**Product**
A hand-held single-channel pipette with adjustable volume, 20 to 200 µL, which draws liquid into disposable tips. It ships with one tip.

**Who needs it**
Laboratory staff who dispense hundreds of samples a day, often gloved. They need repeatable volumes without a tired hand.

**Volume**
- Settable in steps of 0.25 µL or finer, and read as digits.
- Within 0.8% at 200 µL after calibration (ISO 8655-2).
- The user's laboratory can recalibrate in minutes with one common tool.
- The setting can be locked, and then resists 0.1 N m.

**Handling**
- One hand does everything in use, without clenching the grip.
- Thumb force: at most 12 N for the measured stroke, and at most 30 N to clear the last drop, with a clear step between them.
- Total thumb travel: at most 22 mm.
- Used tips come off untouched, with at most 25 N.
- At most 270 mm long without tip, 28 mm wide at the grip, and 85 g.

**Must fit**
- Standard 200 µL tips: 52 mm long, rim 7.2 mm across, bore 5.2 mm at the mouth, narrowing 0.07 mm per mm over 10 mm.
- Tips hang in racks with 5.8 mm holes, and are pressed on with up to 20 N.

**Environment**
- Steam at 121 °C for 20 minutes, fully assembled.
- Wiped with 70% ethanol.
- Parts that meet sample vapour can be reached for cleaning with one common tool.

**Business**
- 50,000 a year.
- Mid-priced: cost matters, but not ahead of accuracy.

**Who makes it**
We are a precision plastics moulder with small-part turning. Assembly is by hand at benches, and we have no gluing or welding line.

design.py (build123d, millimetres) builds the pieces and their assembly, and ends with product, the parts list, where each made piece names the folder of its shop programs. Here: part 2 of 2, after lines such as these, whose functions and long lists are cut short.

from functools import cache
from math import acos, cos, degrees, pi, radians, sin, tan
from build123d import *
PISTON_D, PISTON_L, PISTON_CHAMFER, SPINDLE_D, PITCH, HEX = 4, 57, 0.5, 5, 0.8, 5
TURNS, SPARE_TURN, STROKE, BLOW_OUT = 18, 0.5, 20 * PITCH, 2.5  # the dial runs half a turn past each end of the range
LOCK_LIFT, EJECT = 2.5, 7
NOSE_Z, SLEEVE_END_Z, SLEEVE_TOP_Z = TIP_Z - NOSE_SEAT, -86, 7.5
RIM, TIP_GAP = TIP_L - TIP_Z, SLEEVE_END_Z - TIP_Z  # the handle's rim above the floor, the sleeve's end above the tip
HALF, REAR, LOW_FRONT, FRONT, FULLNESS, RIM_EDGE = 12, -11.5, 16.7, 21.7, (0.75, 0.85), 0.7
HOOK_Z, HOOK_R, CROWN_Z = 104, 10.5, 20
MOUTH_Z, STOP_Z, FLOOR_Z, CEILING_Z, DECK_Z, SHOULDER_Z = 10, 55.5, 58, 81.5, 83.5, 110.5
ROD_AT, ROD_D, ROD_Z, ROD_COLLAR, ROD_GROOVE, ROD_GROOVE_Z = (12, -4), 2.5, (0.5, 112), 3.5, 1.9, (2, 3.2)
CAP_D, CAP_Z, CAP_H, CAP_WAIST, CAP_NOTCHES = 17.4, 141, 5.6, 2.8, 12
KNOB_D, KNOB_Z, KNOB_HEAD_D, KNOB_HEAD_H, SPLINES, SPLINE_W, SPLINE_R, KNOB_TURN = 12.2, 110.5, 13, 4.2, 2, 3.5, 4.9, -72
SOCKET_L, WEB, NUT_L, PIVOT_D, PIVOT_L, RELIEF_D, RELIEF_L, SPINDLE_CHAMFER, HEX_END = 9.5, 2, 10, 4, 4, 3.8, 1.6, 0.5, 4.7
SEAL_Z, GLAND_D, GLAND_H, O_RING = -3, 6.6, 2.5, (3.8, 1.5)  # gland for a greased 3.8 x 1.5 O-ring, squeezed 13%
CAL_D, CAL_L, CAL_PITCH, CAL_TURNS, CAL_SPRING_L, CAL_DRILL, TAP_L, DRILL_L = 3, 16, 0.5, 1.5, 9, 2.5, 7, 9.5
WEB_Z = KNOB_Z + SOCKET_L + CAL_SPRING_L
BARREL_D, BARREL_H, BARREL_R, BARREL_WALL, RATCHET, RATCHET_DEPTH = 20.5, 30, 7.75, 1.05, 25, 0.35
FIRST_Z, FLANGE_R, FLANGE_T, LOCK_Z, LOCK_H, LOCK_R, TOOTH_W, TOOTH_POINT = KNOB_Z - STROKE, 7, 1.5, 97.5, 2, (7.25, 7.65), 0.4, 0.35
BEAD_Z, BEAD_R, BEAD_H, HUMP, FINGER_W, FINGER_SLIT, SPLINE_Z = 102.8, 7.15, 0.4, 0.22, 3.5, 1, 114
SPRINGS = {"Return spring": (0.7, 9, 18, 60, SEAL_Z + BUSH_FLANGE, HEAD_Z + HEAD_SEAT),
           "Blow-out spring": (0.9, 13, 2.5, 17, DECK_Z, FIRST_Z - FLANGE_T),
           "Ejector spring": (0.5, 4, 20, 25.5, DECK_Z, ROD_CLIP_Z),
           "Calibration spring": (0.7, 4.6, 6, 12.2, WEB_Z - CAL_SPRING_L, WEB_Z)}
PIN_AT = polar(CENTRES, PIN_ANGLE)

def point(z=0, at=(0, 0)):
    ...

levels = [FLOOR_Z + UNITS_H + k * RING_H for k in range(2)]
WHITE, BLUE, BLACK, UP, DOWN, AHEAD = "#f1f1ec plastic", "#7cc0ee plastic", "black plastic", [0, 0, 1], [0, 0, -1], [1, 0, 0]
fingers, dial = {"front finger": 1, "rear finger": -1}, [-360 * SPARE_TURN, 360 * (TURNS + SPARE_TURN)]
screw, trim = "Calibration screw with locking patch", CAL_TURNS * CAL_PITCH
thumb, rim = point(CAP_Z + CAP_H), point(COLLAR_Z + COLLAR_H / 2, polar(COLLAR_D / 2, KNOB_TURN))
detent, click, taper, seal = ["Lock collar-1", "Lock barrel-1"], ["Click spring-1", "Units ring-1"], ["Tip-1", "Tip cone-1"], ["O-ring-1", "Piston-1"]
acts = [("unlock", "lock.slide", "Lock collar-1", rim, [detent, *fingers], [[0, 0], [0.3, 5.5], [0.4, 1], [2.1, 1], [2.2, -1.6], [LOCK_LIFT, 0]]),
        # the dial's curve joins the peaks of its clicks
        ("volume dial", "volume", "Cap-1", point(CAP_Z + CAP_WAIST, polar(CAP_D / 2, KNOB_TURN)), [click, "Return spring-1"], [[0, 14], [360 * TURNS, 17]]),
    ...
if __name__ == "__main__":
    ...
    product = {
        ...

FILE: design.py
        "bodies": {"handle": ["Handle-1"], "nut": ["Adjustment nut-1"], "plunger": ["Spindle-1", "E-clip-1"], "knob": ["Knob-1", "Cap-1"], "calibration screw": [screw + "-1"],
                   "piston": ["Piston-1", "Piston head-1"], "stop sleeve": ["First-stop sleeve-1"], "collar": ["Lock collar-1"],
                   "units": ["Units ring-1"], "tens": ["Digit ring-1"], "hundreds": ["Digit ring-2"], "tens pinion": ["Pinion-1"], "hundreds pinion": ["Pinion-2"],
                   "ejector": ["Ejector button-1", "Ejector rod-1", "Rod clip-1", "Ejector sleeve-1"], "tip": ["Tip-1"]},
        "joins": [["Hood-1", "Handle-1", "snap"], ["Surround-1", "Hood-1", "snap"], ["Window-1", "Hood-1", "snap"], ["Cap-1", "Knob-1", "snap"],
                  ["Ejector sleeve-1", "Ejector rod-1", "snap"], ["Ejector button-1", "Ejector rod-1", "press"], ["Piston head-1", "Piston-1", "overmould"],
                  ["Pinion pin-1", "Handle-1", "press"]],
        "joints": [
            # the stroke at 200 µL; each turn of the dial takes one pitch off it
            {"name": "stroke", "type": "slide", "on": "handle", "moves": "nut", "at": point(STOP_Z), "axis": DOWN, "range": [0, STROKE + BLOW_OUT]},
            {"name": "volume", "type": "screw", "on": "nut", "moves": "plunger", "at": point(STOP_Z), "axis": DOWN, "pitch": PITCH, "range": dial,
             "after": {"lock.slide": LOCK_LIFT}, "holds_by": click},
            {"name": "calibration", "type": "screw", "on": "plunger", "moves": "calibration screw", "at": point(WEB_Z), "axis": DOWN, "pitch": CAL_PITCH,
             "range": [-360 * CAL_TURNS, 360 * CAL_TURNS], "holds_by": [screw + "-1", "Knob-1"]},
            {"name": "trim", "type": "slide", "on": "plunger", "moves": "knob", "at": point(KNOB_Z + SOCKET_L), "axis": DOWN, "range": [-trim, trim]},
            {"name": "lock", "type": "turn-slide", "on": "handle", "moves": "collar", "at": point(LOCK_Z), "axis": UP, "range": [0, LOCK_LIFT], "holds_by": detent},
            {"name": "piston", "type": "slide", "on": "handle", "moves": "piston", "at": point(SEAL_Z), "axis": DOWN, "range": [-SPARE_TURN * PITCH, STROKE + BLOW_OUT]},
            {"name": "blow-out", "type": "slide", "on": "handle", "moves": "stop sleeve", "at": point(FIRST_Z), "axis": DOWN, "range": [0, BLOW_OUT]},
            *({"name": ring, "type": "hinge", "on": "handle", "moves": ring, "at": point(z), "axis": DOWN} for ring, z in zip(("units", "tens", "hundreds"), (FLOOR_Z, *levels))),
            *({"name": wheel, "type": "hinge", "on": "handle", "moves": wheel, "at": point(z, PIN_AT), "axis": DOWN} for wheel, z in zip(("tens pinion", "hundreds pinion"), levels)),
            {"name": "eject", "type": "slide", "on": "handle", "moves": "ejector", "at": point(CEILING_Z, ROD_AT), "axis": DOWN, "range": [0, EJECT]},
            # the sleeve frees the tip from its taper, and it then falls clear
            {"name": "tip", "type": "slide", "on": "handle", "moves": "tip", "at": point(NOSE_Z), "axis": DOWN, "range": [0, 40], "comes_out": True, "holds_by": taper}],
        "stops": [{"joint": "stroke", "at": 0, "between": ["Adjustment nut-1", "Handle-1"]},
                  {"joint": "stroke", "at": STROKE + BLOW_OUT, "between": ["Knob-1", "First-stop sleeve-1"]},
                  {"joint": "blow-out", "at": 0, "between": ["First-stop sleeve-1", "Lock barrel-1"]},
                  {"joint": "blow-out", "at": BLOW_OUT, "between": ["First-stop sleeve-1", "Handle-1"]},
                  {"joint": "volume", "at": dial[0], "between": ["E-clip-1", "Adjustment nut-1"]},
                  {"joint": "volume", "at": dial[1], "between": ["Spindle-1", "Adjustment nut-1"]},
                  {"joint": "lock.slide", "at": 0, "between": detent},
                  {"joint": "lock.slide", "at": LOCK_LIFT, "between": ["Lock collar-1", "front finger"]},
                  {"joint": "eject", "at": 0, "between": ["Ejector rod-1", "Handle-1"]},
                  {"joint": "eject", "at": EJECT, "between": ["Ejector button-1", "Handle-1"]}],
        "couples": [{"follows": "units", "drive": "volume", "ratio": 1, "between": ["Units ring-1", "Spindle-1"]},
                    {"follows": "lock.turn", "drive": "volume", "ratio": -1, "between": ["Lock collar-1", "Knob-1"]}],
        "followers": [{"joint": "piston", "between": ["Piston head-1", "Spindle-1"], "toward": -1},
                      {"joint": "trim", "between": ["Knob-1", screw + "-1"], "toward": -1},
                      {"joint": "blow-out", "between": ["First-stop sleeve-1", "Knob-1"], "toward": -1},
                      {"joint": "tens pinion", "between": ["Pinion-1", "Units ring-1"], "pushed": True},
                      {"joint": "tens", "between": ["Digit ring-1", "Pinion-1"], "pushed": True},
                      {"joint": "hundreds pinion", "between": ["Pinion-2", "Digit ring-1"], "pushed": True},
                      {"joint": "hundreds", "between": ["Digit ring-2", "Pinion-2"], "pushed": True},
                      *({"joint": finger, "between": [finger, "Lock collar-1"], "toward": -1} for finger in fingers),
                      {"joint": "tip", "between": ["Tip-1", "Ejector sleeve-1"], "pushed": True}],
        "bends": [click, ["Click spring-1", "Hood-1"]],
        # the fingers' range in use; they bend 4 deg once, when the collar is fitted
        "limbs": [{"name": finger, "of": "Lock barrel-1", "box": [[min(side * 6.5, side * 9.5), -2.2, BEAD_Z - DECK_Z - 1], [max(side * 6.5, side * 9.5), 2.2, SHOULDER_Z - DECK_Z]],
                   "at": point(SHOULDER_Z, (side * (BARREL_R + BARREL_WALL / 2), 0)), "axis": [0, -side, 0], "range": [0, 2]} for finger, side in fingers.items()],
        "springs": [{"copy": name + "-1", "from": [seat, point(SPRINGS[name][4], at)], "to": [body, point(SPRINGS[name][5], at)]}
                    for name, seat, body, at in (("Return spring", "handle", "piston", (0, 0)), ("Blow-out spring", "handle", "stop sleeve", (0, 0)),
                                                 ("Ejector spring", "handle", "ejector", ROD_AT), ("Calibration spring", "plunger", "knob", (0, 0)))],
        "order": [
            {"group": "rings", "steps": [{"put": ["Units ring-1"]}, {"put": ["Digit ring-1"], "from": UP, "travel": 16}, {"put": ["Digit ring-2"], "from": UP, "travel": 10}]},
            {"group": "screw", "steps": [{"put": ["Spindle-1"]}, {"put": ["Adjustment nut-1"], "from": DOWN, "travel": 14}, {"put": ["E-clip-1"], "from": [-1, 0, 0], "travel": 12}]},
            {"group": "piston", "steps": [{"put": ["Piston-1"]}, {"put": ["Piston head-1"], "from": UP, "travel": 8}]},
            {"group": "cone", "steps": [{"put": ["Tip cone-1"]}, *({"put": [copy], "from": UP, "travel": 60} for copy in ("O-ring-1", "Seal bush-1", "Return spring-1", "@piston"))]},
            {"put": ["Handle-1"]},
            {"put": ["@rings"], "from": AHEAD, "travel": 35},
            {"put": ["@screw"], "from": DOWN, "travel": 130},  # the rings' axle
            *({"put": [copy], "from": AHEAD, "travel": 35} for copy in ("Click spring-1", "Pinion-1", "Pinion-2")),
            {"put": ["Pinion pin-1"], "from": UP, "travel": 60},
            {"put": ["Hood-1"], "path": [[6, 0, 0], [0, 0, 100]]},
            *({"put": [copy], "from": AHEAD, "travel": 12} for copy in ("Surround-1", "Window-1")),
            {"put": ["Ejector rod-1"], "from": DOWN, "travel": 115},
            *({"put": [copy], "from": UP, "travel": 50} for copy in ("Blow-out spring-1", "First-stop sleeve-1", "Lock barrel-1", "Ejector spring-1")),
            {"put": ["Rod clip-1"], "from": AHEAD, "travel": 20},
            {"put": ["Ejector button-1"], "from": UP, "travel": 50},
            {"put": ["Lock collar-1"], "from": UP, "travel": 50, "aside": {finger: [side * (BARREL_R - BEAD_R), 0, 0] for finger, side in fingers.items()}},
            *({"put": [copy], "from": UP, "travel": 50} for copy in ("Calibration spring-1", "Knob-1", screw + "-1", "Cap-1")),
            {"put": ["@cone"], "from": DOWN, "travel": 50},
            {"put": ["Ejector sleeve-1"], "from": DOWN, "travel": 110},
            {"put": ["Tip-1"], "from": DOWN, "travel": 12}],
        "show": [{"move": {"stroke": STROKE}, "seconds": 0.7}, {"move": {"stroke": 0}, "seconds": 0.7},
                 {"move": {"stroke": STROKE + BLOW_OUT}, "seconds": 0.8}, {"move": {"stroke": 0}, "seconds": 0.5},
                 {"move": {"eject": EJECT}, "seconds": 1.5}, {"move": {"eject": 0}, "seconds": 0.3},
                 {"move": {"lock.slide": LOCK_LIFT}, "seconds": 0.3}, {"move": {"volume": 1800}, "seconds": 2}, {"move": {"lock.slide": 0}, "seconds": 0.3}],
        "spec": {
            "size": [None, 2 * HALF, RIM + CAP_Z + CAP_H], "grams": 84,
            "mates": [["Tip cone-1", "tip cone 200"], ["Tip-1", "tip 200"]],
            # only the tip holds liquid; the others meet its vapour
            "wetted": ["Tip-1", "Tip cone-1", "Piston-1", "O-ring-1"], "meets": ["water", "ethanol", "autoclave"], "range_c": [5, 121],
            "work": [{"drive": "stroke", "by": "finger", "out": "piston", "travel": STROKE + BLOW_OUT, "newtons": 1},
                     {"drive": "eject", "by": "finger", "out": "tip", "travel": EJECT - TIP_GAP, "newtons": 8}],
            "loads": [{"on": "Cap-1", "newtons": 30, "way": DOWN, "at": thumb}, {"joint": "eject", "newtons": 25},
                      {"on": "Tip cone-1", "newtons": 20, "way": UP, "at": point(NOSE_Z)},
                      {"on": "Hood-1", "newtons": 30, "way": UP, "at": point(HOOK_Z + HOOK_R, (REAR - HOOK_R, 0))}],
            "acts": [{"act": act, "joint": joint, "from": curve[0][0], "to": curve[-1][0], "grip": held, "at": at, "hold": "Handle-1", "by": by, "curve": curve, "source": "worked"}
                     for act, joint, held, at, by, curve in acts]},
    }
